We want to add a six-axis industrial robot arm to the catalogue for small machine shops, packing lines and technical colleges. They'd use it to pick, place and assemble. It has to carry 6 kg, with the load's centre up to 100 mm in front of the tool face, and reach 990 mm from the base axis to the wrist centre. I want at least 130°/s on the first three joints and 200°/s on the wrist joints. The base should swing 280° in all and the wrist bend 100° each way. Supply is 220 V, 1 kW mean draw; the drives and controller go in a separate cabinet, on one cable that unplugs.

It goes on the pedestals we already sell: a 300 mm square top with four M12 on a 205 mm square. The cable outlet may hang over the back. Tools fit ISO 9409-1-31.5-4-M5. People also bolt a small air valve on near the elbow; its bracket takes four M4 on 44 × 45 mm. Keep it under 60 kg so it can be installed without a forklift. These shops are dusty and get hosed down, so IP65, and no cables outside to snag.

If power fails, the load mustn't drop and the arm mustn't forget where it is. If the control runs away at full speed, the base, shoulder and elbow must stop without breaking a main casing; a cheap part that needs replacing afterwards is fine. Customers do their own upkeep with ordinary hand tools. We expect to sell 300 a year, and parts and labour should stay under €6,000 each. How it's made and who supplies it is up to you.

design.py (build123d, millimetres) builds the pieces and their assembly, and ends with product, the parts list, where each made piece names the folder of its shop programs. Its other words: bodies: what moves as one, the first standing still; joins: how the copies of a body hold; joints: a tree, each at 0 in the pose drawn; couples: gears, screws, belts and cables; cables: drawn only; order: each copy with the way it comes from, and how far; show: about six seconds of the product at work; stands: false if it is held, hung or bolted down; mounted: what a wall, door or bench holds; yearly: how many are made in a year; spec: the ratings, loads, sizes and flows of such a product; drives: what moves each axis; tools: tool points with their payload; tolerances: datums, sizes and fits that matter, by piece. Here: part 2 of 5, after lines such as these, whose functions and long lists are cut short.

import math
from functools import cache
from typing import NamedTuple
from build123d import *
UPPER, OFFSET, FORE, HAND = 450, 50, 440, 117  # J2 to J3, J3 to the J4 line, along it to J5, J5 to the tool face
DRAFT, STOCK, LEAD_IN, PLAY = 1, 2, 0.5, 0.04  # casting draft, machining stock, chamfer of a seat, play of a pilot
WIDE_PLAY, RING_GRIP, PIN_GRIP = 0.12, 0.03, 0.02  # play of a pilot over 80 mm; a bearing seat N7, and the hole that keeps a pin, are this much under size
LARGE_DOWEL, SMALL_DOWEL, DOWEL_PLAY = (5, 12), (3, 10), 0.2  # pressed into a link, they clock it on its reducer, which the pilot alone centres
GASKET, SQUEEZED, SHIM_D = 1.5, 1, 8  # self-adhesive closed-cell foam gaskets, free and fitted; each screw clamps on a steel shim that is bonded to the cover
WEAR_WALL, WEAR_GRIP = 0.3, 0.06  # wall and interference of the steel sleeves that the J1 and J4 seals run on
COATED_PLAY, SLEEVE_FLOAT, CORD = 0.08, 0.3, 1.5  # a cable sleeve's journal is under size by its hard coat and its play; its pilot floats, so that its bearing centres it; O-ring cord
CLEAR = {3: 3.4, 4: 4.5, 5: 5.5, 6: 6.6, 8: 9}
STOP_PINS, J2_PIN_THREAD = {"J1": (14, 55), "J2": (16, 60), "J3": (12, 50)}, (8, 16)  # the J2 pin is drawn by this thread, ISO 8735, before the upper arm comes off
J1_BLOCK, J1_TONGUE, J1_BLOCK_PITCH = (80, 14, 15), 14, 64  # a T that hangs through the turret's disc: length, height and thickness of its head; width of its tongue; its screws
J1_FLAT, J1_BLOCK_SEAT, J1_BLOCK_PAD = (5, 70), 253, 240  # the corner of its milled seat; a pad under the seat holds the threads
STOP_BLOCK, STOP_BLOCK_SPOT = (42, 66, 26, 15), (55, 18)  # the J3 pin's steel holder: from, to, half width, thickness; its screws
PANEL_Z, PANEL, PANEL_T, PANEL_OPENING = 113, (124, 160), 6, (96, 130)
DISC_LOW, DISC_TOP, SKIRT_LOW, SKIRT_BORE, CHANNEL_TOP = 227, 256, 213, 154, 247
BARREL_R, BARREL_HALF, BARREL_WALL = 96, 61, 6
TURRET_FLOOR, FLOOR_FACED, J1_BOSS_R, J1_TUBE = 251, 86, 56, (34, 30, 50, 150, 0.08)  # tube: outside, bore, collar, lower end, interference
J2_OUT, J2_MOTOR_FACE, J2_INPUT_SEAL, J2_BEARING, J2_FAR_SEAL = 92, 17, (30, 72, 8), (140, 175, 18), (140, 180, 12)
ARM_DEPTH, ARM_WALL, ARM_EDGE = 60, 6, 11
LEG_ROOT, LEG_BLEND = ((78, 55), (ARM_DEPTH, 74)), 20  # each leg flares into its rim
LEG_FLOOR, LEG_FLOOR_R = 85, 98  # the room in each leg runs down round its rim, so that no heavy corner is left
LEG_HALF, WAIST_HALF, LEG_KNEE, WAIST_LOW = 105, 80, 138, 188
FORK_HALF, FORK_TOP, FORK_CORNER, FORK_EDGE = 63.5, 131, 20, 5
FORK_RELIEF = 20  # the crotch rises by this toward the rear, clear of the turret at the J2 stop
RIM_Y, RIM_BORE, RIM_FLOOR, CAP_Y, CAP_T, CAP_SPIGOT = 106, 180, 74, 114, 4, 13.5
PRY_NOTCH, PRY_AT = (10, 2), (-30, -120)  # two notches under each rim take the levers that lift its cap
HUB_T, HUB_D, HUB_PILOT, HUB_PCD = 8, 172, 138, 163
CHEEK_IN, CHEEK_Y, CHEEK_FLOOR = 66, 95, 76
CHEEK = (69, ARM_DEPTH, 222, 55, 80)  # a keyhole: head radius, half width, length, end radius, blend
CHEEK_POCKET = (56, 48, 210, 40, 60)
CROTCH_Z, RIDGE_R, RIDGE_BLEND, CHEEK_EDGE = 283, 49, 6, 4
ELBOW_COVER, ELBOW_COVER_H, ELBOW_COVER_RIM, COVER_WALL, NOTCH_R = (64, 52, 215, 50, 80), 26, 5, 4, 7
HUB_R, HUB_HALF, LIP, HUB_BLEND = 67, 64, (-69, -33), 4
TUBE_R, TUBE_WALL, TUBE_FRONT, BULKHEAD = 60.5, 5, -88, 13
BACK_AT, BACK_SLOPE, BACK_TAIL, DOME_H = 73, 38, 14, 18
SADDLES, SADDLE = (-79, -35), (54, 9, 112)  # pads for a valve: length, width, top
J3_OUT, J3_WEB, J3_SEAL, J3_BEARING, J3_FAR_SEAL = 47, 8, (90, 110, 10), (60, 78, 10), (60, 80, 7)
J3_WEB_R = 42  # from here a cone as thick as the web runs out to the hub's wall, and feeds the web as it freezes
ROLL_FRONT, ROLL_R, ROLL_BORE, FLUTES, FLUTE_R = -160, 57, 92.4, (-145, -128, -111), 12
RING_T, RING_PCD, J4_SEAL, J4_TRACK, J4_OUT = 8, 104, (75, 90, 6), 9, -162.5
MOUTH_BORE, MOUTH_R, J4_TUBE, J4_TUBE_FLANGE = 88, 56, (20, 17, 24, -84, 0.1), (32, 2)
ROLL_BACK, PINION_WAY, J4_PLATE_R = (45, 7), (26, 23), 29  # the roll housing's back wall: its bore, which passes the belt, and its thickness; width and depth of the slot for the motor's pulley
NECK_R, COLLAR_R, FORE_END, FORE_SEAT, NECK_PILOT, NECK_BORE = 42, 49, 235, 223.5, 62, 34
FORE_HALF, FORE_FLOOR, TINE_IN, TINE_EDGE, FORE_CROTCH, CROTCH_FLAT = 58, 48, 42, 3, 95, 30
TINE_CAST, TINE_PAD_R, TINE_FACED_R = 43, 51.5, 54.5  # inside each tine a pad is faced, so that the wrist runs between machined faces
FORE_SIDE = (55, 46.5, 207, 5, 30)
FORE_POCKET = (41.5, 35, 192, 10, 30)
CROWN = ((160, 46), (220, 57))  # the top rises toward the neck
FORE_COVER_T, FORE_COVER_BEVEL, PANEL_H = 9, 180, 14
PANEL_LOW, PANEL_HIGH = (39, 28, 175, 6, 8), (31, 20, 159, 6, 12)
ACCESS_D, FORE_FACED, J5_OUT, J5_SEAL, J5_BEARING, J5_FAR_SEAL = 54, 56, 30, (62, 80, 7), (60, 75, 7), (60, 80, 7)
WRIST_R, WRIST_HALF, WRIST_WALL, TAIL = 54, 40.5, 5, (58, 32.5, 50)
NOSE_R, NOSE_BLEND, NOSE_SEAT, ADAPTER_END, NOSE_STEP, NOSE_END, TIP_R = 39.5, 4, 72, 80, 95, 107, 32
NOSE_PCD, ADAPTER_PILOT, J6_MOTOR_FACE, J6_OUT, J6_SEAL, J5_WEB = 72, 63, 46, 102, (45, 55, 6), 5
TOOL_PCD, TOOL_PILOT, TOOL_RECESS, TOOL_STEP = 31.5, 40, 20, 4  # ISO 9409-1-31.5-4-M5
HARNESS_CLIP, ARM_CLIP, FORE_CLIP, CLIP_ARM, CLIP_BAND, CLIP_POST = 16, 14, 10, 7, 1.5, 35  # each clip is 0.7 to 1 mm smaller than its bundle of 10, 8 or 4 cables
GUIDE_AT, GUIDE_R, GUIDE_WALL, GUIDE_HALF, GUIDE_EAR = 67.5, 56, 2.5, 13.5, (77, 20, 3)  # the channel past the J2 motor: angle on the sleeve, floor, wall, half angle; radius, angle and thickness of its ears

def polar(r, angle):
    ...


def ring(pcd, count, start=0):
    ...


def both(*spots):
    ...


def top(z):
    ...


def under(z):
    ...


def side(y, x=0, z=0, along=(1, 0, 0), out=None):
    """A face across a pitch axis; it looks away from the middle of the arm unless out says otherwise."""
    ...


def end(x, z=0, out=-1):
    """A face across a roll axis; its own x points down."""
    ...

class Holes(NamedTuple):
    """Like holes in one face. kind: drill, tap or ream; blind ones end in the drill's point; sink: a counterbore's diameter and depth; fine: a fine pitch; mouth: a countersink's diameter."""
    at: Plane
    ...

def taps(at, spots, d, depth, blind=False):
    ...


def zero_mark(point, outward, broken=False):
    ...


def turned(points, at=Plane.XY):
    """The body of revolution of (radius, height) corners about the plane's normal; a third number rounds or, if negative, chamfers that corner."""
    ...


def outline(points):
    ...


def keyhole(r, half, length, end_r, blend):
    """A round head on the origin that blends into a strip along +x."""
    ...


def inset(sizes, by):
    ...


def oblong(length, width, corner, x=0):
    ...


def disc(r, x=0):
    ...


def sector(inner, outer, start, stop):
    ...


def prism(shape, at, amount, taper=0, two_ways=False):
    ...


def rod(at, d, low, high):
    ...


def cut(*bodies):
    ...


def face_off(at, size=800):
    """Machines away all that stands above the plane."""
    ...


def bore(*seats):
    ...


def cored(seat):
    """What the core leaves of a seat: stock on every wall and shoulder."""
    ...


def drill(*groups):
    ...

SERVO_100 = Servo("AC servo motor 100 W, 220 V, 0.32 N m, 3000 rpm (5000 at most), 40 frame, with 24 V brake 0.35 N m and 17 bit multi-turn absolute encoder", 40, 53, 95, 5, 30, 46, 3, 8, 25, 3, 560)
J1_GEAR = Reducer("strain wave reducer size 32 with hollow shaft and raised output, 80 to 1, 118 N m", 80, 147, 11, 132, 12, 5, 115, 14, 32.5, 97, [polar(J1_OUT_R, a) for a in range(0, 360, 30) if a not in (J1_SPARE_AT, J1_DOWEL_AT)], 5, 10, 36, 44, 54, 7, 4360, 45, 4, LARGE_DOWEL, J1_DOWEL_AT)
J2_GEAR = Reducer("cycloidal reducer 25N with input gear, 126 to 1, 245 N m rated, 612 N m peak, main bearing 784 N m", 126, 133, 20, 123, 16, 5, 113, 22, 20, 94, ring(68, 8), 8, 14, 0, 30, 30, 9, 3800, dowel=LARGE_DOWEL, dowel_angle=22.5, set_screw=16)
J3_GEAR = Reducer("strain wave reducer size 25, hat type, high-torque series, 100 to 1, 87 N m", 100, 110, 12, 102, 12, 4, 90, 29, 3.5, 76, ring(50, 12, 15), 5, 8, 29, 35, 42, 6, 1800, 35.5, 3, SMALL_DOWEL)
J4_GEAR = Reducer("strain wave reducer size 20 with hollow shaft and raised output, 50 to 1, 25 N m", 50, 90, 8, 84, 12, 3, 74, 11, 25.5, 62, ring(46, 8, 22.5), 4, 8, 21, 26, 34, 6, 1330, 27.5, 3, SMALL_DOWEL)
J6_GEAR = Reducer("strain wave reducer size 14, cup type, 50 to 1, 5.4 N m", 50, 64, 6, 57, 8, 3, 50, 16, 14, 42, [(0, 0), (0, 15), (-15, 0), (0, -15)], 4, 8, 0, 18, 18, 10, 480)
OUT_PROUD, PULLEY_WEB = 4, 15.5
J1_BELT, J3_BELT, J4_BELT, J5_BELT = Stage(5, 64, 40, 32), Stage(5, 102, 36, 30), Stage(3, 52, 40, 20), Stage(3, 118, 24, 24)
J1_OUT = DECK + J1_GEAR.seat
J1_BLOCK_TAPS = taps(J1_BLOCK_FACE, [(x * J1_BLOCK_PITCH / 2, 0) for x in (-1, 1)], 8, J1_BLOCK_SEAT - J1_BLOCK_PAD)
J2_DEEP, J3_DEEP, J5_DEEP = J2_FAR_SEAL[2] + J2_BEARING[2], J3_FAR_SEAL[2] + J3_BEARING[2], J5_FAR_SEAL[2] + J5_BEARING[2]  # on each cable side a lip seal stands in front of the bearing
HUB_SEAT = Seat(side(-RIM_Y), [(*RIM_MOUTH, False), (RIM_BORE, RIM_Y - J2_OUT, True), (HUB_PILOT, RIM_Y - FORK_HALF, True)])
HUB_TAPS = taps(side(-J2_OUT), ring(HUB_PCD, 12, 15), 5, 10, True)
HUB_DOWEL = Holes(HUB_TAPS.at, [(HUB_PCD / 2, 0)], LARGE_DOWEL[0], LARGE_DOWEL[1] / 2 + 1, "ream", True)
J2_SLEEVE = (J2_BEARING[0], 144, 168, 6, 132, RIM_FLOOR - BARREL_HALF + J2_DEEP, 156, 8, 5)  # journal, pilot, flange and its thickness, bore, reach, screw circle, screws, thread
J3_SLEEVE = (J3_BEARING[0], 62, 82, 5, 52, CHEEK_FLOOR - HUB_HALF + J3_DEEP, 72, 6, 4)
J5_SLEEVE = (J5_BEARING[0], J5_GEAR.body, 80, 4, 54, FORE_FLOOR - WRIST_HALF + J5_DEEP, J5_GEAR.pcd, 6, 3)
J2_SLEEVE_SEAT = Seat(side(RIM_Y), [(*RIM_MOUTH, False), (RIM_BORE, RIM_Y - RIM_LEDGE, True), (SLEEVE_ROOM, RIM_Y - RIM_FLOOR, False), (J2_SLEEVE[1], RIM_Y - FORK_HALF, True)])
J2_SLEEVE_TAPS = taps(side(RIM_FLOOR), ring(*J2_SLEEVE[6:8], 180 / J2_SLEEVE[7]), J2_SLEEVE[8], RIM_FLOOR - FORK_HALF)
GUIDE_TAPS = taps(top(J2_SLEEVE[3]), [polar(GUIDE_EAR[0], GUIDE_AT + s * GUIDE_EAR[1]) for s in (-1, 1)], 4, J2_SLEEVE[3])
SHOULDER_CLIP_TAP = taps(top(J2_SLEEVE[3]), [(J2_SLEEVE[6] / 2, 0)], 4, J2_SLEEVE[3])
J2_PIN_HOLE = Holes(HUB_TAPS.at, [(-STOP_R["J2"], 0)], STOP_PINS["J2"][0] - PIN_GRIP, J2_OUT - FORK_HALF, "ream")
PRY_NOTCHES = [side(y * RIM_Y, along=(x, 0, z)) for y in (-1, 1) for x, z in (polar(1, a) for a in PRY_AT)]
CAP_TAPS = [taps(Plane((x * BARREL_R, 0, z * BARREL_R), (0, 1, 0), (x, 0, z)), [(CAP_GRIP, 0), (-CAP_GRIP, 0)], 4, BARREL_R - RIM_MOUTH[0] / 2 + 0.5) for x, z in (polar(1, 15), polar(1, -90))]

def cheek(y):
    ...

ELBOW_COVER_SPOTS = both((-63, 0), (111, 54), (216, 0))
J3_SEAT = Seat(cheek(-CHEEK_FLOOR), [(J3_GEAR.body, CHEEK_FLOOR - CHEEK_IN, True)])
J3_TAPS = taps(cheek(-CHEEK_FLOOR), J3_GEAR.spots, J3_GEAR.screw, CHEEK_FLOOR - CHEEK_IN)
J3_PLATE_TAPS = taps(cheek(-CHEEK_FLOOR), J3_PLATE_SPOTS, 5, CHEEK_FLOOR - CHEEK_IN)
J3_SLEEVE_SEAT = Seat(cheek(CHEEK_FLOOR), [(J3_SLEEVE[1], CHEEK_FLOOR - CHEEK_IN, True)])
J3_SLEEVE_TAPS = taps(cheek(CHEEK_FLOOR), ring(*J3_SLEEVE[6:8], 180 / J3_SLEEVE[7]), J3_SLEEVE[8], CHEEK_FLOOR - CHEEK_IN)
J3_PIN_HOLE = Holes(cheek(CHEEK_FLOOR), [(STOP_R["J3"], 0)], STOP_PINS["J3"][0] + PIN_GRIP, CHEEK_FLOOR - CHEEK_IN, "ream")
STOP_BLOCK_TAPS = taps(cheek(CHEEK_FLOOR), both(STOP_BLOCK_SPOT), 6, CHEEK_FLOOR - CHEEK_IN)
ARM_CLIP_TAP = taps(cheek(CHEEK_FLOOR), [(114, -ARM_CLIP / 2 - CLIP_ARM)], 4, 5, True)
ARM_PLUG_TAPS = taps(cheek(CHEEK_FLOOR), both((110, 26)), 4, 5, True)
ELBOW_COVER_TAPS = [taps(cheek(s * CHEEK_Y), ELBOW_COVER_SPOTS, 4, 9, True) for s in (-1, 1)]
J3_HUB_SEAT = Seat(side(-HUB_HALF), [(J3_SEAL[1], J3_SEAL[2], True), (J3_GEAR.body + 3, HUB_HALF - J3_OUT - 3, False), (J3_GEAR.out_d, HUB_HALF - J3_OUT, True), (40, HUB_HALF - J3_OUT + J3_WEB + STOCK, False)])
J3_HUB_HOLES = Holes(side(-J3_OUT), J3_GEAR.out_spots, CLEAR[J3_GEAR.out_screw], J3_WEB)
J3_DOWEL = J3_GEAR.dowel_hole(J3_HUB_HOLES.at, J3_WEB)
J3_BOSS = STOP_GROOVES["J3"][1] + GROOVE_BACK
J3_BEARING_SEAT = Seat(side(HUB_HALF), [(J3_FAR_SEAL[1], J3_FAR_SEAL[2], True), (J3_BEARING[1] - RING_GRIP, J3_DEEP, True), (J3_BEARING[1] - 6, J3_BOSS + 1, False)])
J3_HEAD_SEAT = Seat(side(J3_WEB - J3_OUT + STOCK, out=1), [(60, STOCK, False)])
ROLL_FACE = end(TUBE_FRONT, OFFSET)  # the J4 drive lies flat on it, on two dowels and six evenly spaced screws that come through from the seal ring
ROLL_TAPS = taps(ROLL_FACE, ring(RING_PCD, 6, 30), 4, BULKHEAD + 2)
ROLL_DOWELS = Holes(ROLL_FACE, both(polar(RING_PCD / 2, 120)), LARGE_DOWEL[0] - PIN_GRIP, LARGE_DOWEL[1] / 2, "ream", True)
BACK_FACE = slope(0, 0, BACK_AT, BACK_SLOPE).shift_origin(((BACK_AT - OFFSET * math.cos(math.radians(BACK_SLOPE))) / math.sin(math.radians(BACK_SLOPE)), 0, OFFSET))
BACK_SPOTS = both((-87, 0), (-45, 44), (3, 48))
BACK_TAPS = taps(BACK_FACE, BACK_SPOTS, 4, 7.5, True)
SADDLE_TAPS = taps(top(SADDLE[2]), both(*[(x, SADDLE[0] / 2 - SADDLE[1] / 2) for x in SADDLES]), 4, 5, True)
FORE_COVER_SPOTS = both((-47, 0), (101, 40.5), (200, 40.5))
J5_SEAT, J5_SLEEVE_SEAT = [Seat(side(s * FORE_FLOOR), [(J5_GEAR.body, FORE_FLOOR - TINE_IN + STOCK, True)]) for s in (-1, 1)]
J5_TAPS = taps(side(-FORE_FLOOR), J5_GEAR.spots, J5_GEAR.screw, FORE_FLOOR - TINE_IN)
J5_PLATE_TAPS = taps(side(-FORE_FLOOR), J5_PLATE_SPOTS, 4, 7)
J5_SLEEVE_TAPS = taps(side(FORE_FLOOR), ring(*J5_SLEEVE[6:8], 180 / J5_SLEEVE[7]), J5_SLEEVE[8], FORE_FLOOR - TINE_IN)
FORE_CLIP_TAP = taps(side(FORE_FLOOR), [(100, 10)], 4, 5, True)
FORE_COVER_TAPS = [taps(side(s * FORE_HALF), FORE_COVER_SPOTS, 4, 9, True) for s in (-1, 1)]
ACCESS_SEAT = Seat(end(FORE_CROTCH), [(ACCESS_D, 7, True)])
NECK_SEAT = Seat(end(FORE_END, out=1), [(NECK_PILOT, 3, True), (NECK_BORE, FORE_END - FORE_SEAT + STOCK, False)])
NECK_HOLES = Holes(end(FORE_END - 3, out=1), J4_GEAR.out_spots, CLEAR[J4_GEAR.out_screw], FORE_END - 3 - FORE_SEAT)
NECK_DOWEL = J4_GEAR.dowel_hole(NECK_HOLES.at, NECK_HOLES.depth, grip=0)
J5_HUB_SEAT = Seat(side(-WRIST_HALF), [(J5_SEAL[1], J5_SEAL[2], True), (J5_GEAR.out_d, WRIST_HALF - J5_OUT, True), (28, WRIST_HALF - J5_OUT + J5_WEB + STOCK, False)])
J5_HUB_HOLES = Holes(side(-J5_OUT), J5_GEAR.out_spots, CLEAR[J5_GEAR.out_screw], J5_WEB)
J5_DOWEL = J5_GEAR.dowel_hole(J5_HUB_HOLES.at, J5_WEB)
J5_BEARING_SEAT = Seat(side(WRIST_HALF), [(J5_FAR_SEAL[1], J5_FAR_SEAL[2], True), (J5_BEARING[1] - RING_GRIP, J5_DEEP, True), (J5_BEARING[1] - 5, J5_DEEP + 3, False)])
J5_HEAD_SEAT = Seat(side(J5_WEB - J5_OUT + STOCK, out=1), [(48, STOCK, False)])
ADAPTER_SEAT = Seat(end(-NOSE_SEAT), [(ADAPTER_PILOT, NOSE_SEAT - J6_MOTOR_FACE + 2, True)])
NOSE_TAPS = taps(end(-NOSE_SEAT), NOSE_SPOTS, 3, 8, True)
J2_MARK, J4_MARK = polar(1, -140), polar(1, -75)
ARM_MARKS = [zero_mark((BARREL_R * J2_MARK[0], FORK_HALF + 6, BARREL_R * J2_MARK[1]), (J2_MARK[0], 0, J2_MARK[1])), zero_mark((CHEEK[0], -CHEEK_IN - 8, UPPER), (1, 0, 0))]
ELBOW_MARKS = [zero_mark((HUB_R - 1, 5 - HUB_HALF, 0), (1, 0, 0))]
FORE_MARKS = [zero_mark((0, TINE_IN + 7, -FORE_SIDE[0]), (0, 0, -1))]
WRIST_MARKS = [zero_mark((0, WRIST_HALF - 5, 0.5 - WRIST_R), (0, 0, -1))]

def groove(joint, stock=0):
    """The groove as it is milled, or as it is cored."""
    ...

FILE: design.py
def ridge(wall):
    """The crotch of the elbow fork, seen along J3: it is round over the J3 motor."""
    z, r = UPPER - J3_BELT.centres, RIDGE_R - wall
    angle = math.degrees(math.atan2(CROTCH_Z - z, ARM_DEPTH) + math.acos(RIDGE_R / math.hypot(ARM_DEPTH, CROTCH_Z - z)))
    peak, reach = z + r / math.sin(math.radians(angle)), 2 * ARM_DEPTH
    low = peak - reach / math.tan(math.radians(angle))
    return outline([(-reach, 0), (reach, 0), (reach, low), (0, peak, r), (-reach, low)])


def arm_body(wall, low):
    """The upper arm between its joints: wide legs, a waist, rounded edges."""
    shift, high = wall * 0.25, UPPER - 120
    flank = [(LEG_HALF - wall, low), (LEG_HALF - wall, LEG_KNEE - shift, 70 - wall), (WAIST_HALF - wall, WAIST_LOW - shift, 70 + wall), (WAIST_HALF - wall, high)]
    face = [(ARM_DEPTH - wall, low), (ARM_DEPTH - wall, high)] if wall else [LEG_ROOT[0], (*LEG_ROOT[1], LEG_BLEND), (ARM_DEPTH, high)]
    with BuildPart() as body:
        add(prism(outline(flank + [(-p[0], *p[1:]) for p in flank[::-1]]), Plane.YZ, LEG_ROOT[0][0] + 5, DRAFT, True))
        add(prism(outline(face + [(-p[0], *p[1:]) for p in face[::-1]]), Plane.XZ, LEG_HALF + 5, 0, True), mode=Mode.INTERSECT)
        fillet([e for e in body.edges() if abs(e.center().X) > ARM_DEPTH - wall - 0.01 and abs(e.center().Y) > 10 and abs((e @ 0).Z - (e @ 1).Z) > 1], ARM_EDGE - wall)
    return body.part


def arm_fork(wall):
    def section(wider, higher):
        half, high = FORK_HALF + wall + wider, FORK_TOP + wall + higher
        return outline([(-half, -120), (half, -120), (half, high, FORK_CORNER + wall), (-half, high, FORK_CORNER + wall)])

    reach = 2 * ARM_DEPTH
    lean = reach * math.tan(math.radians(DRAFT))
    with BuildPart() as fork:
        for x, wider, higher in ((-reach, lean, lean), (0, 0, 0), (reach, lean, 2 * FORK_RELIEF)):
            with BuildSketch(Plane.YZ.offset(x)):
                add(section(wider, higher))
        loft(ruled=True)
    return fork.part


@cache
def upper_arm_outside():
    with BuildPart() as gap:
        add(prism(outline([(-CHEEK_IN, 240), (CHEEK_IN, 240), (CHEEK_IN, 600), (-CHEEK_IN, 600)]), Plane.YZ, 90, -DRAFT, True))
        cut(prism(ridge(0), Plane.XZ, 100, 0, True))
        fillet([e for e in gap.edges() if abs(e.center().Y) > CHEEK_IN - 1 and abs(e.center().X) < 89 and 245 < e.center().Z < UPPER], RIDGE_BLEND)
    with BuildPart() as cheeks:
        add(prism(keyhole(*CHEEK), cheek(CHEEK_Y + 2 * STOCK), -2 * (CHEEK_Y + 2 * STOCK)))
        add(prism(outline([(-CHEEK_Y - 3, 200), (CHEEK_Y + 3, 200), (CHEEK_Y + 3, 600), (-CHEEK_Y - 3, 600)]), Plane.YZ, 90, DRAFT, True), mode=Mode.INTERSECT)
    with BuildPart() as body:
        add([arm_body(0, 40), cheeks.part])
        cut(gap.part)
        split(bisect_by=Plane.YZ)
        fillet([e for e in body.edges() if abs((e @ 0.5).Y) < CHEEK_IN + 2 and (e @ 0.5).Z > CROTCH_Z - 1 and (e @ 0.5).X > (1 if (e @ 0.5).Z > UPPER else ARM_DEPTH - 0.1)], CHEEK_EDGE)
        mirror(about=Plane.YZ)
        cut(arm_fork(0))
        fillet([e for e in body.edges() if abs(e.center().X) > ARM_DEPTH - 0.01 and abs(e.center().Y) < FORK_HALF + 2 and LEG_ROOT[0][1] + 1 < e.center().Z < FORK_TOP + FORK_RELIEF + 2], FORK_EDGE)
    with BuildPart() as arm:
        add(turned([(0, -RIM_Y - 3.5), (BARREL_R, -RIM_Y - 1.5), (BARREL_R, RIM_Y + 1.5), (0, RIM_Y + 3.5)], side(1).offset(-1).rotated((0, 180, 0))))
        cut(arm_fork(0))
        add(body.part)
    return arm.part


@cache
def upper_arm_core():
    with BuildPart() as room:
        add(arm_body(ARM_WALL, LEG_FLOOR))
        cut(arm_fork(ARM_WALL), rod(Plane.XZ, 2 * LEG_FLOOR_R, -RIM_Y, RIM_Y))
        add(prism(ridge(ARM_WALL), Plane.XZ, 110, 0, True), mode=Mode.INTERSECT)
        for y in (-1, 1):  # the cheeks' floors run on past the motor
            cut(prism(outline([(y * CHEEK_IN, 236), (y * 84, 209), (y * 84, 400), (y * CHEEK_IN, 400)]), Plane.YZ, 70, 0, True))
    with BuildSketch() as window:  # the J3 motor goes in through the near one, the cables come out of the far one
        add(oblong(72, 66, 8, J3_BELT.centres - 3.5))
        add(disc(RIDGE_R - ARM_WALL - 0.4, J3_BELT.centres), mode=Mode.INTERSECT)
    with BuildPart() as core:
        add(room.part)
        add(prism(oblong(60, 16.5, 8), Plane((0, RIM_FLOOR + STOCK + 8.25, 60)), 50))  # cable way out of the far shoulder cheek, inside the cap's O-ring
        add([cored(s) for s in (HUB_SEAT, J2_SLEEVE_SEAT, J3_SEAT, J3_SLEEVE_SEAT)])
        for y in (-1, 1):
            add(prism(keyhole(*inset(CHEEK_POCKET, STOCK)), cheek(y * (CHEEK_FLOOR + STOCK)), CHEEK_Y - CHEEK_FLOOR + STOCK))
            add(prism(window.sketch, cheek(y * 50), 32))
    return core.part


def make_upper_arm():
    with BuildPart() as arm:
        add(upper_arm_outside())
        cut(upper_arm_core())
        for y in (-1, 1):
            face_off(side(y * RIM_Y))
            cut(prism(keyhole(*inset(CHEEK, -3)), cheek(y * CHEEK_Y), 10), prism(keyhole(*CHEEK_POCKET), cheek(y * CHEEK_FLOOR), 30))
        bore(HUB_SEAT, J2_SLEEVE_SEAT, J3_SEAT, J3_SLEEVE_SEAT)
        cut(*[prism(oblong(30, PRY_NOTCH[0], 1, BARREL_R), at, -PRY_NOTCH[1]) for at in PRY_NOTCHES])
        drill(HUB_TAPS, HUB_DOWEL, J2_SLEEVE_TAPS, J2_PIN_HOLE, J3_TAPS, J3_PLATE_TAPS, J3_SLEEVE_TAPS, J3_PIN_HOLE, STOP_BLOCK_TAPS, ARM_CLIP_TAP, ARM_PLUG_TAPS, *ELBOW_COVER_TAPS, *CAP_TAPS, *ARM_MARKS)
    return arm.part


def back_outline(by):
    """The land on the elbow's sloping back, less a margin."""
    a, b, tail = TUBE_R / math.sin(math.radians(BACK_SLOPE)) - by, TUBE_R - by, BACK_TAIL - by
    with BuildSketch() as shape:
        with BuildLine():
            Spline([(-a * math.sin(t), b * math.cos(t)) for t in (k * math.pi / 8 for k in range(9))], tangents=[(-1, 0), (1, 0)])
            if tail > 0:
                ThreePointArc((0, -b), (tail * 0.707, -b + tail * 0.293), (tail, tail - b))
                Line((tail, tail - b), (tail, b - tail))
                ThreePointArc((tail, b - tail), (tail * 0.707, b - tail * 0.293), (0, b))
            else:
                Line((0, -b), (0, b))
        make_face()
    return shape.sketch


def elbow_envelope(back, rear, front):
    """The side view of the J4 tube: cut off by the sloping back."""
    high, low = [BACK_FACE.from_local_coords((u, 0, back)) for u in (-125, rear)]
    return outline([(front, -30), (30, -30), (low.X, low.Z), (high.X, high.Z), (front, high.Z)])


def tee(r, start, stop, stem, corner):
    """A bar across a disc of that radius, and a stem from it to the disc's edge: the J4 motor with its plugs."""
    half = [(start, 70), (stop, 70), (stop, stem), (70, stem)]
    with BuildSketch() as shape:
        Circle(r)
        add(outline(half + [(x, -y) for x, y in half[::-1]]), mode=Mode.INTERSECT)
        fillet([v for v in shape.vertices() if abs(math.hypot(v.X, v.Y) - r) < 0.01 and abs(v.Y) > 1], corner)
    return shape.sketch


def mouth(by):
    """The opening in the elbow's bulkhead: the J4 motor and its plate pass through its lower part."""
    with BuildSketch() as shape:
        add(tee(MOUTH_R - by, 9 + by, 41 - by, 21.8 - by, 5.5 - by))
        Circle(MOUTH_BORE / 2 - by)
    return shape.sketch


@cache
def elbow_outside():
    under_lip = math.degrees(math.atan2(LIP[1], LIP[0]) + math.acos(HUB_R / math.hypot(*LIP)))
    with BuildSketch() as hub:
        with BuildLine():
            ThreePointArc(polar(HUB_R, under_lip), (HUB_R, 0), polar(HUB_R, 170))
            Polyline(polar(HUB_R, 170), LIP, polar(HUB_R, under_lip))
        make_face()
        fillet(hub.vertices().sort_by_distance((*LIP, 0))[0], 3)
    with BuildPart() as tube:
        add(rod(end(0, OFFSET, 1), 2 * TUBE_R, -100, 100))
        add(prism(elbow_envelope(STOCK + 1, BACK_TAIL + 1, TUBE_FRONT - STOCK - 1), Plane.XZ, 70, DRAFT, True), mode=Mode.INTERSECT)
    with BuildPart() as body:
        add(prism(hub.sketch, Plane.XZ, HUB_HALF + STOCK, DRAFT, True))
        add(tube.part)
        on_tube = [e for e in body.edges() if abs(math.hypot((e @ 0.5).Y, (e @ 0.5).Z - OFFSET) - TUBE_R) < 0.01 and e.geom_type not in (GeomType.CIRCLE, GeomType.LINE)]
        fillet([e for e in on_tube if SADDLES[0] - 1 < (e @ 0.5).X < 0 and (e @ 0.5).Z < HUB_R - 1], HUB_BLEND)
        for x in SADDLES:
            with BuildSketch(top(SADDLE[2] + STOCK)):
                with Locations((x, 0)):
                    add(outline([(SADDLE[1] / 2 + 0.5, 0), (SADDLE[1] / 2, SADDLE[0] / 2, 4), (-SADDLE[1] / 2, SADDLE[0] / 2, 4), (-SADDLE[1] / 2 - 0.5, 0), (-SADDLE[1] / 2, -SADDLE[0] / 2, 4), (SADDLE[1] / 2, -SADDLE[0] / 2, 4)]))
            extrude(amount=-22)
    return body.part


@cache
def elbow_core():
    web = J3_OUT - J3_WEB - STOCK - HUB_HALF
    with BuildPart() as room:
        add(rod(end(0, OFFSET, 1), 2 * (TUBE_R - TUBE_WALL), -100, 100))
        add(prism(elbow_envelope(-8, BACK_TAIL - 6, TUBE_FRONT + BULKHEAD), Plane.XZ, 70, 0, True), mode=Mode.INTERSECT)
        add(rod(Plane.XZ, 2 * (HUB_R - 7), J3_BOSS - HUB_HALF, HUB_HALF - J3_SEAL[2] - 5))
        cut(rod(J3_BEARING_SEAT.at, 2 * HUB_R + 1, -J3_BOSS, 0))
        cut(turned([(0, 0), (HUB_R - 1, 0), (HUB_R - 1, -J3_SEAL[2] - 5), (J3_WEB_R, web), (0, web)], J3_HUB_SEAT.at))
        for x in SADDLES:  # metal behind the saddles' threads
            cut(prism(oblong(SADDLE[1] + 1, 90, 2, x), top(SADDLE[2] - 12), 12))
    with BuildPart() as core:
        add(room.part)
        add([cored(s) for s in (J3_HUB_SEAT, J3_BEARING_SEAT)])
        add(groove("J3", STOCK))
        add(prism(mouth(STOCK), end(TUBE_FRONT + BULKHEAD + 1, OFFSET), BULKHEAD + 5))
        add(prism(back_outline(18), BACK_FACE.offset(-12), 12 + 2 * STOCK))
    return core.part


def make_elbow_housing():
    with BuildPart() as elbow:
        add(elbow_outside())
        cut(elbow_core())
        for at in (side(-HUB_HALF), side(HUB_HALF), ROLL_FACE, top(SADDLE[2])):
            face_off(at)
        cut(prism(oblong(130, 140, 10, -39), BACK_FACE, 10))
        bore(J3_HUB_SEAT, J3_BEARING_SEAT, J3_HEAD_SEAT)
        cut(prism(mouth(0), end(TUBE_FRONT + BULKHEAD + 1, OFFSET), BULKHEAD + 2), groove("J3"))
        drill(J3_HUB_HOLES, J3_DOWEL, ROLL_TAPS, ROLL_DOWELS, BACK_TAPS, SADDLE_TAPS, *ELBOW_MARKS)
    return elbow.part


def crotch(wall, back):
    """The forearm behind its fork, seen along J5."""
    x, z = FORE_CROTCH + wall, CROTCH_FLAT - 0.4 * wall
    return outline([(x, -z), (x + 40, -z - 40), (back, -z - 40), (back, z + 40), (x + 40, z + 40), (x, z)])


@cache
def forearm_outside():
    wide = FORE_HALF + STOCK + 1
    with BuildPart() as gap:
        add(prism(outline([(-70, -TINE_CAST), (140, -TINE_CAST), (140, TINE_CAST), (-70, TINE_CAST)]), Plane.XY, 65, -DRAFT, True))
        cut(prism(crotch(0, 200), Plane.XZ, 60, 0, True))
    with BuildPart() as body:
        add(prism(keyhole(*FORE_SIDE[:2], FORE_END + 20, *FORE_SIDE[3:]), Plane.XZ, wide + 1, 0, True))
        add(turned([(0, CROWN[0][0]), CROWN[0][::-1], CROWN[1][::-1], (CROWN[1][1], FORE_END + 10), (0, FORE_END + 10)], Plane.YZ))
        add(prism(outline([(-70, -wide), (270, -wide), (270, wide), (-70, wide)]), Plane.XY, 65, DRAFT, True), mode=Mode.INTERSECT)
        add(turned([(0, -70), (90, -70), (90, FORE_SIDE[2] - 10), (COLLAR_R, FORE_END - 7), (COLLAR_R, FORE_END + STOCK), (0, FORE_END + STOCK + 1)], Plane.YZ), mode=Mode.INTERSECT)
        cut(gap.part)
        inner = [e for e in body.edges() if abs((e @ 0.5).Y) < TINE_CAST + 2 and (e @ 0.5).X < FORE_CROTCH + 20 and abs((e @ 0.5).Z) > 3]
        fillet([e for e in inner if (e @ 0.5).X < 0 or abs((e @ 0.5).Z) > FORE_SIDE[1] - 0.01], TINE_EDGE)
        add([turned([(0, -4), (TINE_PAD_R, -4), (TINE_PAD_R, -1), (TINE_PAD_R - 1, 2 * STOCK), (0, 2 * STOCK)], side(y * TINE_IN, out=-y)) for y in (-1, 1)])
        cut(prism(oblong(2 * TINE_FACED_R, 2 * (TINE_IN - STOCK) - 1, 1), Plane.XY, 65, -DRAFT, True))
    return body.part


@cache
def forearm_core():
    with BuildPart() as room:
        with BuildSketch(Plane.YZ.offset(FORE_CROTCH)):
            RectangleRounded(2 * (FORE_FLOOR - 7), 2 * (FORE_SIDE[1] - 5.5), 6)
        extrude(amount=FORE_SEAT - STOCK - FORE_CROTCH)
        add(prism(crotch(5.5, 300), Plane.XZ, 60, 0, True), mode=Mode.INTERSECT)
        add(turned([(0, 0), (80, 0), (80, FORE_SIDE[2] - 11), (44, FORE_SEAT - STOCK + 0.5), (0, FORE_SEAT - STOCK + 0.5)], Plane.YZ), mode=Mode.INTERSECT)
    with BuildPart() as core:
        add(room.part)
        add([cored(s) for s in (J5_SEAT, J5_SLEEVE_SEAT, NECK_SEAT, ACCESS_SEAT)])
        for y in (-1, 1):
            add(prism(keyhole(*inset(FORE_POCKET, STOCK)), side(y * (FORE_FLOOR + STOCK)), FORE_HALF - FORE_FLOOR + STOCK))
        add(prism(oblong(53, 44, 4, J5_BELT.centres + 3.5), side(-30), 24))
        add(prism(oblong(80, 60, 10, 147), side(30), 24))
    return core.part


def make_forearm():
    with BuildPart() as forearm:
        add(forearm_outside())
        cut(forearm_core())
        for y in (-1, 1):
            face_off(side(y * FORE_HALF))
            cut(prism(keyhole(*FORE_POCKET), side(y * FORE_FLOOR), 20), rod(side(y * TINE_IN, out=-y), 2 * TINE_FACED_R, 0, 2 * STOCK))
        face_off(NECK_SEAT.at)
        bore(J5_SEAT, J5_SLEEVE_SEAT, NECK_SEAT, ACCESS_SEAT)
        cut(rod(end(FORE_SEAT), FORE_FACED, 0, 2 * STOCK))
        drill(J5_TAPS, J5_PLATE_TAPS, J5_SLEEVE_TAPS, FORE_CLIP_TAP, NECK_HOLES, NECK_DOWEL, *FORE_COVER_TAPS, *FORE_MARKS)
    return forearm.part


def wrist_tail(wall):
    length, half, high = (v - wall for v in TAIL)
    with BuildPart() as tail:
        add(prism(outline([(0, -high), (length, -high), (length, high), (0, high)]), Plane.XZ, half, DRAFT, True))
        fillet([e for e in tail.edges() if e.center().X > 5 and abs(e.center().Y) > 1], 2.5)
    return tail.part

@cache
def wrist_outside():
    middle, lean = side(0, out=1), WRIST_R * math.tan(math.radians(DRAFT))
    with BuildPart() as body:
        add(turned([(0, -WRIST_R), (WRIST_R + lean, -WRIST_R), (WRIST_R - lean, WRIST_R), (0, WRIST_R)], middle))
        add(rod(end(0), 2 * NOSE_R, 0, NOSE_SEAT + 2 * STOCK))
        fillet([e for e in body.edges() if e.geom_type not in (GeomType.CIRCLE, GeomType.LINE)], NOSE_BLEND)
        add(rod(middle, 4 * NOSE_SEAT, 0, WRIST_HALF + STOCK), mode=Mode.INTERSECT)
        mirror(about=Plane.XZ)
        cut(turned([(0, 1), (NOSE_R + 5, 0), (NOSE_R + 5, 5), (0, 5)], end(-NOSE_SEAT - STOCK)))
        add(wrist_tail(0))
    return body.part


@cache
def wrist_core():
    with BuildPart() as core:
        add(rod(Plane.XZ, 2 * (WRIST_R - WRIST_WALL), J5_DEEP + 3 - WRIST_HALF, J5_OUT + 3))
        add(wrist_tail(WRIST_WALL))
        add(rod(end(0), ADAPTER_PILOT - 2 * STOCK - 1, 38, 50))
        cut(turned([(0, 0), (44, 0), (44, -11), (32, J5_OUT - J5_WEB - STOCK - WRIST_HALF), (0, J5_OUT - J5_WEB - STOCK - WRIST_HALF)], J5_HUB_SEAT.at))
        cut(rod(J5_BEARING_SEAT.at, J5_BEARING[1] + 10, -J5_DEEP - 3, 0))
        add([cored(s) for s in (J5_HUB_SEAT, J5_BEARING_SEAT, ADAPTER_SEAT)])
    return core.part


def make_wrist_body():
    with BuildPart() as wrist:
        add(wrist_outside())
        cut(wrist_core())
        for at in (side(-WRIST_HALF), side(WRIST_HALF), ADAPTER_SEAT.at):
            face_off(at)
        bore(J5_HUB_SEAT, J5_BEARING_SEAT, J5_HEAD_SEAT, ADAPTER_SEAT)
        drill(J5_HUB_HOLES, J5_DOWEL, NOSE_TAPS, *WRIST_MARKS)
    return wrist.part


# ---------------------------------------------------------------- cast covers: the land lies on z = 0
def cover_holes(spots, floor, high):
    return Holes(top(high), spots, CLEAR[4], high, sink=(8, high - floor))


ELBOW_COVER_HOLES = cover_holes(ELBOW_COVER_SPOTS, 4, ELBOW_COVER_RIM + 1)
FORE_COVER_HOLES = cover_holes(FORE_COVER_SPOTS, 3, FORE_COVER_T)
BACK_COVER_HOLES = cover_holes(BACK_SPOTS, 3, DOME_H)


@cache
def elbow_cover_outside():
    with BuildPart() as dome:
        add(prism(keyhole(*ELBOW_COVER), top(1), ELBOW_COVER_H - 1, 3))
        fillet(dome.edges().group_by(Axis.Z)[-1], 3.5)
        for x, y in ELBOW_COVER_SPOTS:  # a notch for each screw
            cut(turned([(0, 0), (NOTCH_R, 0), (NOTCH_R + 1, ELBOW_COVER_H + 1), (0, ELBOW_COVER_H + 1)], Plane((x, y, 0))))
    with BuildPart() as cover:
        add(prism(keyhole(*CHEEK), top(-STOCK), ELBOW_COVER_RIM + STOCK, 2))
        fillet(cover.edges().group_by(Axis.Z)[-1], 1.5)
        add(dome.part)
    return cover.part


@cache
def elbow_cover_core():
    with BuildPart() as room:
        add(prism(keyhole(*inset(ELBOW_COVER, COVER_WALL)), top(-STOCK - 1), ELBOW_COVER_H + STOCK + 1 - COVER_WALL, 3))
        fillet(room.edges().group_by(Axis.Z)[-1], 2)
        for x, y in ELBOW_COVER_SPOTS:
            cut(turned([(0, -4), (NOTCH_R + COVER_WALL, -4), (NOTCH_R + COVER_WALL + 1, ELBOW_COVER_H), (0, ELBOW_COVER_H)], Plane((x, y, 0))))
    return room.part


def blister(low, high, z0, z1, edge):
    with BuildPart() as body:
        for sizes, z in ((low, z0), (high, z1)):
            with BuildSketch(top(z)):
                add(keyhole(*sizes))
        loft(ruled=True)
        fillet(body.edges().group_by(Axis.Z)[-1], edge)
    return body.part


@cache
def forearm_cover_outside():
    with BuildPart() as cover:
        add(prism(keyhole(*FORE_SIDE), top(-STOCK), FORE_COVER_T + STOCK, 2))
        fillet(cover.edges().group_by(Axis.Z)[-1], 2.5)
        cut(prism(outline([(FORE_COVER_BEVEL - 5, FORE_COVER_T + 1), (FORE_SIDE[2] + 3, 3), (FORE_SIDE[2] + 3, FORE_COVER_T + 1)]), Plane.XZ, 60, 0, True))
        add(blister(PANEL_LOW, PANEL_HIGH, FORE_COVER_T - 1, FORE_COVER_T + PANEL_H, 5))
        fillet([e for e in cover.edges() if abs(e.center().Z - FORE_COVER_T) < 0.01 and abs(e.center().Y) < 40 and -45 < e.center().X < PANEL_LOW[2] and e.length < 200], 5)
    return cover.part


@cache
def forearm_cover_core():
    with BuildPart() as room:
        add(prism(keyhole(*FORE_POCKET[:2], FORE_COVER_BEVEL - 2, *FORE_POCKET[3:]), top(-STOCK - 1), FORE_COVER_T + STOCK + 1 - COVER_WALL, 3))
        fillet(room.edges().group_by(Axis.Z)[-1], 2)
        add(blister(inset(PANEL_LOW, 2), inset(PANEL_HIGH, 2.5), FORE_COVER_T - COVER_WALL - 1, FORE_COVER_T + PANEL_H - COVER_WALL, 2))
    return room.part


def dome(by, rows):
    """Sections of the back's outline, shrunk toward the crown: (height, scale along, scale across)."""
    crown, faces = -16, []
    base = back_outline(by).face()
    for z, along, across in rows:
        faces.append(base.transform_geometry(Matrix([[along, 0, 0, crown * (1 - along)], [0, across, 0, 0], [0, 0, 1, z], [0, 0, 0, 1]])))
    return Solid.make_loft([f.outer_wire() for f in faces])


@cache
def back_cover_outside():
    return dome(1, [(-STOCK, 1, 1), (4, 0.97, 0.985), (11, 0.8, 0.9), (15.8, 0.55, 0.7), (DOME_H, 0.3, 0.42)])


@cache
def back_cover_core():
    return dome(13, [(-STOCK - 1, 0.94, 0.86), (3, 0.9, 0.84), (7.5, 0.8, 0.8), (11.8, 0.56, 0.68), (DOME_H - COVER_WALL, 0.3, 0.42)])


def faced_cover(outside, core, holes):
    with BuildPart() as cover:
        add(outside)
        cut(core)
        face_off(under(0))
        drill(holes)
    return cover.part


def make_elbow_cover():
    return faced_cover(elbow_cover_outside(), elbow_cover_core(), ELBOW_COVER_HOLES)


def make_forearm_cover():
    return faced_cover(forearm_cover_outside(), forearm_cover_core(), FORE_COVER_HOLES)


def make_back_cover():
    return faced_cover(back_cover_outside(), back_cover_core(), BACK_COVER_HOLES)

# ---------------------------------------------------------------- turned pieces
class Round(NamedTuple):
    """A turned piece: (radius, height) corners of its outside and of its inside, both from the bottom up; grooves (radius, low, high), flutes (radius, height, arc radius) and holes."""
    outside: list
    inside: list
    holes: tuple = ()
    grooves: tuple = ()
    flutes: tuple = ()


def lathe_piece(sizes):
    with BuildPart() as piece:
        with BuildSketch(Plane.XZ):
            add(outline(sizes.outside + sizes.inside[::-1]))
            for r, low, high in sizes.grooves:
                with Locations((r, low)):
                    Rectangle(10, high - low, align=Align.MIN, mode=Mode.SUBTRACT)
            for r, z, arc in sizes.flutes:
                with Locations((r + arc, z)):
                    Circle(arc, mode=Mode.SUBTRACT)
        revolve(axis=Axis.Z)
        drill(*sizes.holes)
    return piece.part


def clearance(g, at, depth, sink=None):
    return Holes(at, g.spots, CLEAR[g.d], depth, sink=sink)


def pilot(bore_d):
    """The radius of a spigot that slides into that bore."""
    return (bore_d - (PLAY if bore_d <= 80 else WIDE_PLAY)) / 2


C = -LEAD_IN
CAP_H, CORD_DEPTH = CAP_Y - RIM_Y, 0.78 * CORD
CAP_RING = RIM_BORE / 2 - CORD_DEPTH
CAP = Round([(pilot(RIM_BORE), -CAP_SPIGOT, C), (pilot(RIM_BORE), 0), (BARREL_R, 0), (BARREL_R, CAP_H, 3)],
            [(RIM_BORE / 2 - 3, -CAP_SPIGOT), (RIM_BORE / 2 - 3, CAP_H - CAP_T), (0, CAP_H - CAP_T), (0, CAP_H)], grooves=[(CAP_RING, -11, -9)])
GREASE_TAP = Holes(top(HUB_T), [(18, 0), (-18, 0)], 8, HUB_T, "tap", fine=1)  # filler and vent; the reducer's own grease ways behind them are undrawn
HUB_DOWELS = Holes(top(HUB_T), J2_GEAR.dowel_hole(top(0)).spots + HUB_DOWEL.spots, LARGE_DOWEL[0] - PIN_GRIP, HUB_T, "ream")
J2_HUB = Round([(pilot(HUB_PILOT), -3, C), (pilot(HUB_PILOT), 0), (HUB_D / 2, 0), (HUB_D / 2, HUB_T, C)],
               [(J2_GEAR.out_d / 2, -3, C), (J2_GEAR.out_d / 2, 0), (0, 0), (0, HUB_T)],
               [clearance(HUB_TAPS, top(HUB_T), HUB_T), clearance(J2_GEAR.out_taps, top(HUB_T), HUB_T), GREASE_TAP, HUB_DOWELS])


def sleeve(sizes, screws, bearing, *more):
    """Hard anodised for its lip seal and its bearing. An O-ring under the bearing's floating inner ring seals that seat and keeps the ring from creeping."""
    journal, seat, flange, thick, hole, reach = sizes[:6]
    r, step, middle = (journal - COATED_PLAY) / 2, (seat - SLEEVE_FLOAT) / 2, bearing[2] / 2 - reach
    return Round([(r, -reach, C), (r, 1 - screws.depth), (step, 1 - screws.depth + step - r), (step, 0), (flange / 2, 0), (flange / 2, thick, C)],
                 [(hole / 2, -reach, -0.8), (hole / 2, thick, -1.5)], [clearance(screws, top(thick), thick), *more], [(journal / 2 - CORD_DEPTH, middle - 1, middle + 1)])


def cable_tube(sizes, low, collar_low, high):
    outside, inside, collar = sizes[0] / 2, sizes[1] / 2, (sizes[2] + sizes[4]) / 2
    return Round([(outside, low), (outside, collar_low), (collar, collar_low, C), (collar, high, C)], [(inside, low, C), (inside, high, -2)])


def liner(sizes, flange, low, web, high):
    """A tube with round mouths, whose flange is shut in between the reducer's output and the neck."""
    outside, inside, collar = sizes[0] / 2, sizes[1] / 2, (sizes[2] + sizes[4]) / 2
    return Round([(outside, low), (outside, 0), (flange[0] / 2, 0), (flange[0] / 2, flange[1]), (collar, flange[1]), (collar, web), (collar - 0.3, web + 1), (collar - 0.3, high)], [(inside, low, 1.2), (inside, high, 3)])


SHOULDER_SLEEVE = sleeve(J2_SLEEVE, J2_SLEEVE_TAPS, J2_BEARING, GUIDE_TAPS, SHOULDER_CLIP_TAP)
ELBOW_SLEEVE, WRIST_SLEEVE = sleeve(J3_SLEEVE, J3_SLEEVE_TAPS, J3_BEARING), sleeve(J5_SLEEVE, J5_SLEEVE_TAPS, J5_BEARING)
BASE_TUBE = cable_tube(J1_TUBE, J1_TUBE[3] - J1_OUT, 1, TURRET_FLOOR - J1_OUT)
NECK_L, NECK_WEB = FORE - FORE_END + J4_OUT, 12
ROLL_TUBE = liner(J4_TUBE, J4_TUBE_FLANGE, J4_OUT - J4_TUBE[3], NECK_WEB, FORE + J4_OUT - FORE_SEAT)

ROLL_L, ROLL_SHELF, TAPER_FROM, RING_SINK = TUBE_FRONT - ROLL_FRONT, TUBE_FRONT - J4_OUT - J4_GEAR.seat, 14, 4
J4_TAPS = taps(top(ROLL_SHELF), J4_GEAR.spots, J4_GEAR.screw, 8, True)
RING_TAPS = taps(top(ROLL_L), ring(RING_PCD, 6), 3, 7, True)
J4_PLATE_TAPS = taps(under(0), both(polar(J4_PLATE_R, 105), polar(J4_PLATE_R, 150)), 4, ROLL_BACK[1])  # above the motor, in line with the elbow's back opening
ROLL = Round([(TUBE_R, 0, -1), (TUBE_R, TAPER_FROM), (ROLL_R, ROLL_L, C)],
             [(ROLL_BACK[0] / 2, 0, C), (ROLL_BACK[0] / 2, ROLL_BACK[1]), (J4_GEAR.body / 2, ROLL_BACK[1]), (J4_GEAR.body / 2, ROLL_SHELF, C), (ROLL_BORE / 2, ROLL_SHELF), (ROLL_BORE / 2, ROLL_L, C)],
             [J4_TAPS, RING_TAPS, J4_PLATE_TAPS, Holes(under(0), ROLL_DOWELS.spots, LARGE_DOWEL[0] + PIN_GRIP, LARGE_DOWEL[1] / 2 + 1, "ream", True), clearance(ROLL_TAPS, top(ROLL_L), ROLL_L)],
             flutes=[(TUBE_R - (TUBE_R - ROLL_R) * (TUBE_FRONT - x - TAPER_FROM) / (ROLL_L - TAPER_FROM) - 1.8, TUBE_FRONT - x, FLUTE_R) for x in FLUTES])
SEAL_RING = Round([(pilot(ROLL_BORE), -2, C), (pilot(ROLL_BORE), 0), (ROLL_R, 0), (ROLL_R, RING_T, C)],
                  [(41, -2), (41, RING_T - J4_SEAL[2]), (J4_SEAL[1] / 2, RING_T - J4_SEAL[2]), (J4_SEAL[1] / 2, RING_T, C)],
                  [clearance(RING_TAPS, top(RING_T), RING_T, (6, 3)), clearance(ROLL_TAPS, top(RING_T), RING_T, (7.5, RING_SINK)), zero_mark((ROLL_R * J4_MARK[0], ROLL_R * J4_MARK[1], RING_T / 2), (*J4_MARK, 0))])
TRACK_R = J4_SEAL[0] / 2 - WEAR_WALL
NECK = Round([(TRACK_R, -3, -1), (TRACK_R, J4_TRACK - 2), (NECK_R, J4_TRACK - 2, C), (NECK_R, NECK_L), (pilot(NECK_PILOT), NECK_L), (pilot(NECK_PILOT), NECK_L + 2.5, C)],
             [(J4_GEAR.out_d / 2, -3, C), (J4_GEAR.out_d / 2, 0), (J4_TUBE_FLANGE[0] / 2 + 0.5, 0), (J4_TUBE_FLANGE[0] / 2 + 0.5, J4_TUBE_FLANGE[1] + 0.1), (J4_TUBE[2] / 2, J4_TUBE_FLANGE[1] + 0.1, C),
              (J4_TUBE[2] / 2, NECK_WEB), (NECK_BORE / 2, NECK_WEB), (NECK_BORE / 2, NECK_L + 2.5, C)],
             [clearance(J4_GEAR.out_taps, top(NECK_L + 2.5), NECK_L + 2.5), J4_GEAR.dowel_hole(under(0)), J4_GEAR.dowel_hole(top(NECK_L + 2.5)), zero_mark((NECK_R * J4_MARK[0], NECK_R * J4_MARK[1], 12), (*J4_MARK, 0))])

ADAPTER_T, ADAPTER_CUP = ADAPTER_END - NOSE_SEAT, NOSE_SEAT - J6_MOTOR_FACE
J6_TAPS = taps(top(ADAPTER_T), J6_GEAR.spots, J6_GEAR.screw, 7, True)
J6_MOTOR_TAPS = taps(under(-ADAPTER_CUP), SERVO_100.spots, SERVO_100.screw, 6)
J6_KEYHOLE = Holes(Plane((0, ADAPTER_PILOT / 2, J6_OUT - J6_GEAR.length + 5 - NOSE_SEAT), (1, 0, 0), (0, 1, 0)), [(0, 0)], 6, 8)
ADAPTER = Round([(pilot(ADAPTER_PILOT), -ADAPTER_CUP, C), (pilot(ADAPTER_PILOT), 0), (NOSE_R, 0, C), (NOSE_R, ADAPTER_T, C)],
                [(SERVO_100.pilot / 2, -ADAPTER_CUP, C), (SERVO_100.pilot / 2, 6 - ADAPTER_CUP), (J6_GEAR.body / 2, 6 - ADAPTER_CUP), (J6_GEAR.body / 2, ADAPTER_T, C)],
                [J6_TAPS, J6_MOTOR_TAPS, clearance(NOSE_TAPS, top(ADAPTER_T), ADAPTER_T), J6_KEYHOLE])
NOSE_L, NOSE_RING = NOSE_END - ADAPTER_END, NOSE_STEP - ADAPTER_END
NOSE_HOLES = clearance(NOSE_TAPS, top(NOSE_RING), NOSE_RING, (6, 4))
NOSE = Round([(NOSE_R + 0.5, 0, C), (NOSE_R + 0.5, NOSE_RING, C), (TIP_R, NOSE_RING), (TIP_R, NOSE_L, C)],
             [(J6_GEAR.od / 2, 0, C), (J6_GEAR.od / 2, 10), (J6_GEAR.body / 2 + 0.6, 10), (J6_GEAR.body / 2 + 0.6, NOSE_L - J6_SEAL[2]), (J6_SEAL[1] / 2, NOSE_L - J6_SEAL[2]), (J6_SEAL[1] / 2, NOSE_L, C)],
             [NOSE_HOLES, zero_mark((TIP_R, 0, NOSE_RING + 3.5), (1, 0, 0))])
TOOL_T, TOOL_GRIP, TOOL_MIDDLE_GRIP = HAND - J6_OUT, 10, 4  # the three outer heads fill their counterbores, so that a tool's pin finds only its own hole
TOOL_MIDDLE, TOOL_OUTER = [J6_GEAR.out_taps._replace(spots=spots) for spots in (J6_GEAR.out_spots[:1], J6_GEAR.out_spots[1:])]
TOOL = Round([(J6_SEAL[0] / 2, -3, C), (J6_SEAL[0] / 2, TOOL_T - TOOL_STEP, C), ((TOOL_PILOT - PLAY / 2) / 2, TOOL_T - TOOL_STEP), ((TOOL_PILOT - PLAY / 2) / 2, TOOL_T, C)],
             [(J6_GEAR.out_d / 2, -3), (J6_GEAR.out_d / 2, 0), (0, 0), (0, TOOL_T - 6), (TOOL_RECESS / 2, TOOL_T - 6), (TOOL_RECESS / 2, TOOL_T, C)],
             [clearance(TOOL_OUTER, top(TOOL_T), TOOL_T, (7.5, TOOL_T - TOOL_GRIP)), clearance(TOOL_MIDDLE, top(TOOL_T), TOOL_T, (7.5, TOOL_T - TOOL_MIDDLE_GRIP)),
              taps(top(TOOL_T), ring(TOOL_PCD, 4, 45), 5, 8, True), Holes(top(TOOL_T), [(TOOL_PCD / 2, 0)], 5, 6, "ream", True), zero_mark((J6_SEAL[0] / 2, 0, 8), (1, 0, 0))])


def wheel_blank(stage, gear):
    tip, teeth_low = stage.radius(stage.wheel) - stage.form[2], PULLEY_WEB - stage.form[0] - 2
    return Round([(tip + 0.8, -3.5), (tip + 0.8, teeth_low), (tip, teeth_low), (tip, PULLEY_WEB)],
                 [(gear.in_d / 2, -3.5, C), (gear.in_d / 2, 0), (gear.bore / 2, 0), (gear.bore / 2, PULLEY_WEB, C)], [clearance(gear.in_taps, top(PULLEY_WEB), PULLEY_WEB)])


def groove_centres(stage, teeth):
    """The tip radius of an HTD pulley, the centre of the groove on its +x, and that of the round beside it."""
    depth, groove_r, round_r = stage.groove
    tip = stage.radius(teeth) - stage.form[2]
    a, b = tip - depth + groove_r, tip - round_r
    return tip, Vector(a, 0), Vector(*polar(b, math.degrees(math.acos((a * a + b * b - (groove_r + round_r) ** 2) / (2 * a * b)))))


def toothed(stage, teeth):
    (depth, groove_r, round_r), (tip, groove_at, round_at) = stage.groove, groove_centres(stage, teeth)
    flank, land = groove_at + (round_at - groove_at).normalized() * groove_r, round_at.normalized() * tip
    corner = round_at + (flank + land - round_at * 2).normalized() * round_r
    low_flank, low_corner, low_land = [Vector(p.X, -p.Y) for p in (flank, corner, land)]
    arcs = [(low_land, low_corner, low_flank), (low_flank, Vector(tip - depth, 0), flank), (flank, corner, land), (land, Vector(*polar(tip, 180 / teeth)), low_land.rotate(Axis.Z, 360 / teeth))]
    with BuildSketch() as shape:
        make_face([Edge.make_three_point_arc(*[p.rotate(Axis.Z, 360 * k / teeth) for p in arc]) for k in range(teeth) for arc in arcs])
    return shape.sketch


def input_pulley(stage, gear):
    with BuildPart() as pulley:
        add(lathe_piece(wheel_blank(stage, gear)))
        with BuildSketch(top(PULLEY_WEB)):
            Circle(stage.radius(stage.wheel) + 2)
            add(toothed(stage, stage.wheel), mode=Mode.SUBTRACT)
        extrude(amount=-stage.form[0] - 2, mode=Mode.SUBTRACT)
    return pulley.part


def make_shoulder_cap():
    return lathe_piece(CAP)


def make_shoulder_hub():
    return lathe_piece(J2_HUB)


def make_shoulder_sleeve():
    return lathe_piece(SHOULDER_SLEEVE)


def make_elbow_sleeve():
    return lathe_piece(ELBOW_SLEEVE)


def make_wrist_sleeve():
    return lathe_piece(WRIST_SLEEVE)


def make_j1_cable_tube():
    return lathe_piece(BASE_TUBE)


def make_j4_cable_tube():
    return lathe_piece(ROLL_TUBE)


def pinion_way():
    with BuildSketch() as shape:
        SlotCenterPoint((J4_BELT.centres / 2, 0), (J4_BELT.centres, 0), PINION_WAY[0])
    return shape.sketch


def make_roll_housing():
    with BuildPart() as housing:
        add(lathe_piece(ROLL))
        extrude(pinion_way(), amount=PINION_WAY[1], mode=Mode.SUBTRACT)
    return housing.part


def make_seal_ring():
    return lathe_piece(SEAL_RING)


def make_forearm_neck():
    return lathe_piece(NECK)


def make_j6_adapter():
    return lathe_piece(ADAPTER)


def make_wrist_nose():
    return lathe_piece(NOSE)


def make_tool_flange():
    return lathe_piece(TOOL)


def make_j1_input_pulley():
    return input_pulley(J1_BELT, J1_GEAR)


def make_j3_input_pulley():
    return input_pulley(J3_BELT, J3_GEAR)


def make_j4_input_pulley():
    return input_pulley(J4_BELT, J4_GEAR)


# ---------------------------------------------------------------- printed
def make_j2_cable_guide():
    """A channel along the shoulder sleeve's bore: it carries the harness round the J2 motor, clear of it. The sleeve's flange lies under z = 0."""
    bore_r, wall, length = J2_SLEEVE[4] / 2, math.degrees(GUIDE_WALL / GUIDE_R), J2_SLEEVE[3] + J2_SLEEVE[5]
    with BuildPart() as guide:
        with BuildSketch(top(-length)):
            add(sector(GUIDE_R - GUIDE_WALL, bore_r - 0.3, -GUIDE_HALF - wall, GUIDE_HALF + wall))
            add(sector(GUIDE_R, bore_r, -GUIDE_HALF, GUIDE_HALF), mode=Mode.SUBTRACT)
        extrude(amount=length + GUIDE_EAR[2])
        fillet(guide.edges().group_by(Axis.Z)[0], 1)
        for ends in ((GUIDE_HALF, 2 * GUIDE_EAR[1] - GUIDE_HALF), (GUIDE_HALF - 2 * GUIDE_EAR[1], -GUIDE_HALF)):
            add(prism(sector(GUIDE_R + 3, GUIDE_EAR[0] + 6, *ends), top(0), GUIDE_EAR[2]))
        drill(Holes(top(GUIDE_EAR[2]), both(polar(*GUIDE_EAR[:2])), CLEAR[4], GUIDE_EAR[2]))
    return guide.part


# ---------------------------------------------------------------- plates and gaskets
class Flat(NamedTuple):
    """A piece cut from sheet, its underside on z = 0, and the holes that are drilled, reamed or tapped afterwards."""
    shape: Sketch
    thickness: float
    holes: tuple = ()


def pierced(shape, spots, d, *windows, slot=0):
    with BuildSketch() as flat:
        add(shape)
        for spot in spots:
            with Locations(spot):
                SlotOverall(d + slot, d, mode=Mode.SUBTRACT) if slot else Circle(d / 2, mode=Mode.SUBTRACT)
        for window in windows:
            add(window, mode=Mode.SUBTRACT)
    return flat.sketch


def flat_piece(sizes):
    with BuildPart() as piece:
        with BuildSketch():
            add(sizes.shape)
        extrude(amount=sizes.thickness)
        drill(*sizes.holes)
    return piece.part


def gasket(shape, screws, window):
    return Flat(pierced(shape, screws.spots, SHIM_D, window), GASKET)


def motor_plate(shape, screws, stage, servo, thickness, *more):
    """The motor is screwed to it, and it slides in its slots, to tighten the belt."""
    motor = taps(top(thickness), [(stage.centres + x, y) for x, y in servo.spots], servo.screw, thickness)
    return Flat(pierced(shape, screws.spots, CLEAR[screws.d], disc(servo.pilot / 2 + 0.15, stage.centres), slot=2), thickness, [motor, *more])


def stop_block():
    start, stop, half, thickness = STOP_BLOCK
    pin = J3_PIN_HOLE._replace(at=top(thickness), d=STOP_PINS["J3"][0] - PIN_GRIP, depth=thickness)
    return Flat(oblong(stop - start, 2 * half, 4, (start + stop) / 2), thickness, [clearance(STOP_BLOCK_TAPS, top(thickness), thickness), pin])


def j1_stop_block():
    """The head lies on y = 0, and the tongue hangs from it."""
    (length, high, thickness), tip = J1_BLOCK, DISC_LOW - J1_BLOCK_SEAT
    half = [(J1_TONGUE / 2, tip), (J1_TONGUE / 2, 0, 3), (length / 2, 0), (length / 2, high, 1)]
    holes = Holes(Plane((0, high, thickness / 2), (1, 0, 0), (0, 1, 0)), [(x, 0) for x, _ in J1_BLOCK_TAPS.spots], CLEAR[J1_BLOCK_TAPS.d], high)
    return Flat(outline(half + [(-p[0], *p[1:]) for p in half[::-1]]), thickness, [holes])


def j4_plate_outline():
    """The belt is seen through its window, round the cable tube."""
    return pierced(keyhole(37, 20.3, 52.5, 5, 10), [], 0, outline([(12, -21, 8), (12, 21, 8), (-21, 21, 20), (-21, -21, 20)]))


PLUG_AT, PLUG_CUTOUT, PLUG_SPOTS, PLUG_FLANGE, PLUG_SEAL = 28, (35, 86), both((16, 51.5), (-16, 51.5)), (43, 113, 5), (1.5, 1.3)  # bulkhead housing, size 16B; its gasket, free and fitted
BOARD_AT, BOARD, BOARD_POST = (-20, 34), (48, 50, 1.6), 10
BOARD_SPOTS, CELL_SOCKETS, BACKUP_SOCKET, SOCKET_H = both((20, 21), (-20, 21)), [(-8, 19), (8, 19)], (0, -18), 6
CELL, CELL_AT = (18.5, 50), [(-20, -18.5), (-20, -41.5)]
CELL_SPOTS = [(x, y + way * (CELL[0] / 2 + CLIP_ARM)) for (x, y), way in zip(CELL_AT, (1, -1))]
PLUG_TAPS = taps(top(PANEL_T), [(PLUG_AT + x, y) for x, y in PLUG_SPOTS], 4, PANEL_T)
BOARD_TAPS = taps(top(PANEL_T), [(BOARD_AT[0] + x, BOARD_AT[1] + y) for x, y in BOARD_SPOTS], 3, PANEL_T)
CELL_TAPS = taps(top(PANEL_T), CELL_SPOTS, 4, PANEL_T)
EARTH_TAP = taps(top(PANEL_T), [(PLUG_AT, -50)], 4, PANEL_T)  # the connector's flange and gasket close it from outside
J1_PLATE_OUTLINE = [(12, 86, 8), (32, 86, 8), (107, 40, 6), (112, 0, 80), (107, -40, 6), (32, -86, 8), (12, -86, 8), (12, -40, 8), (28, -24, 8), (28, 24, 8), (12, 40, 8)]
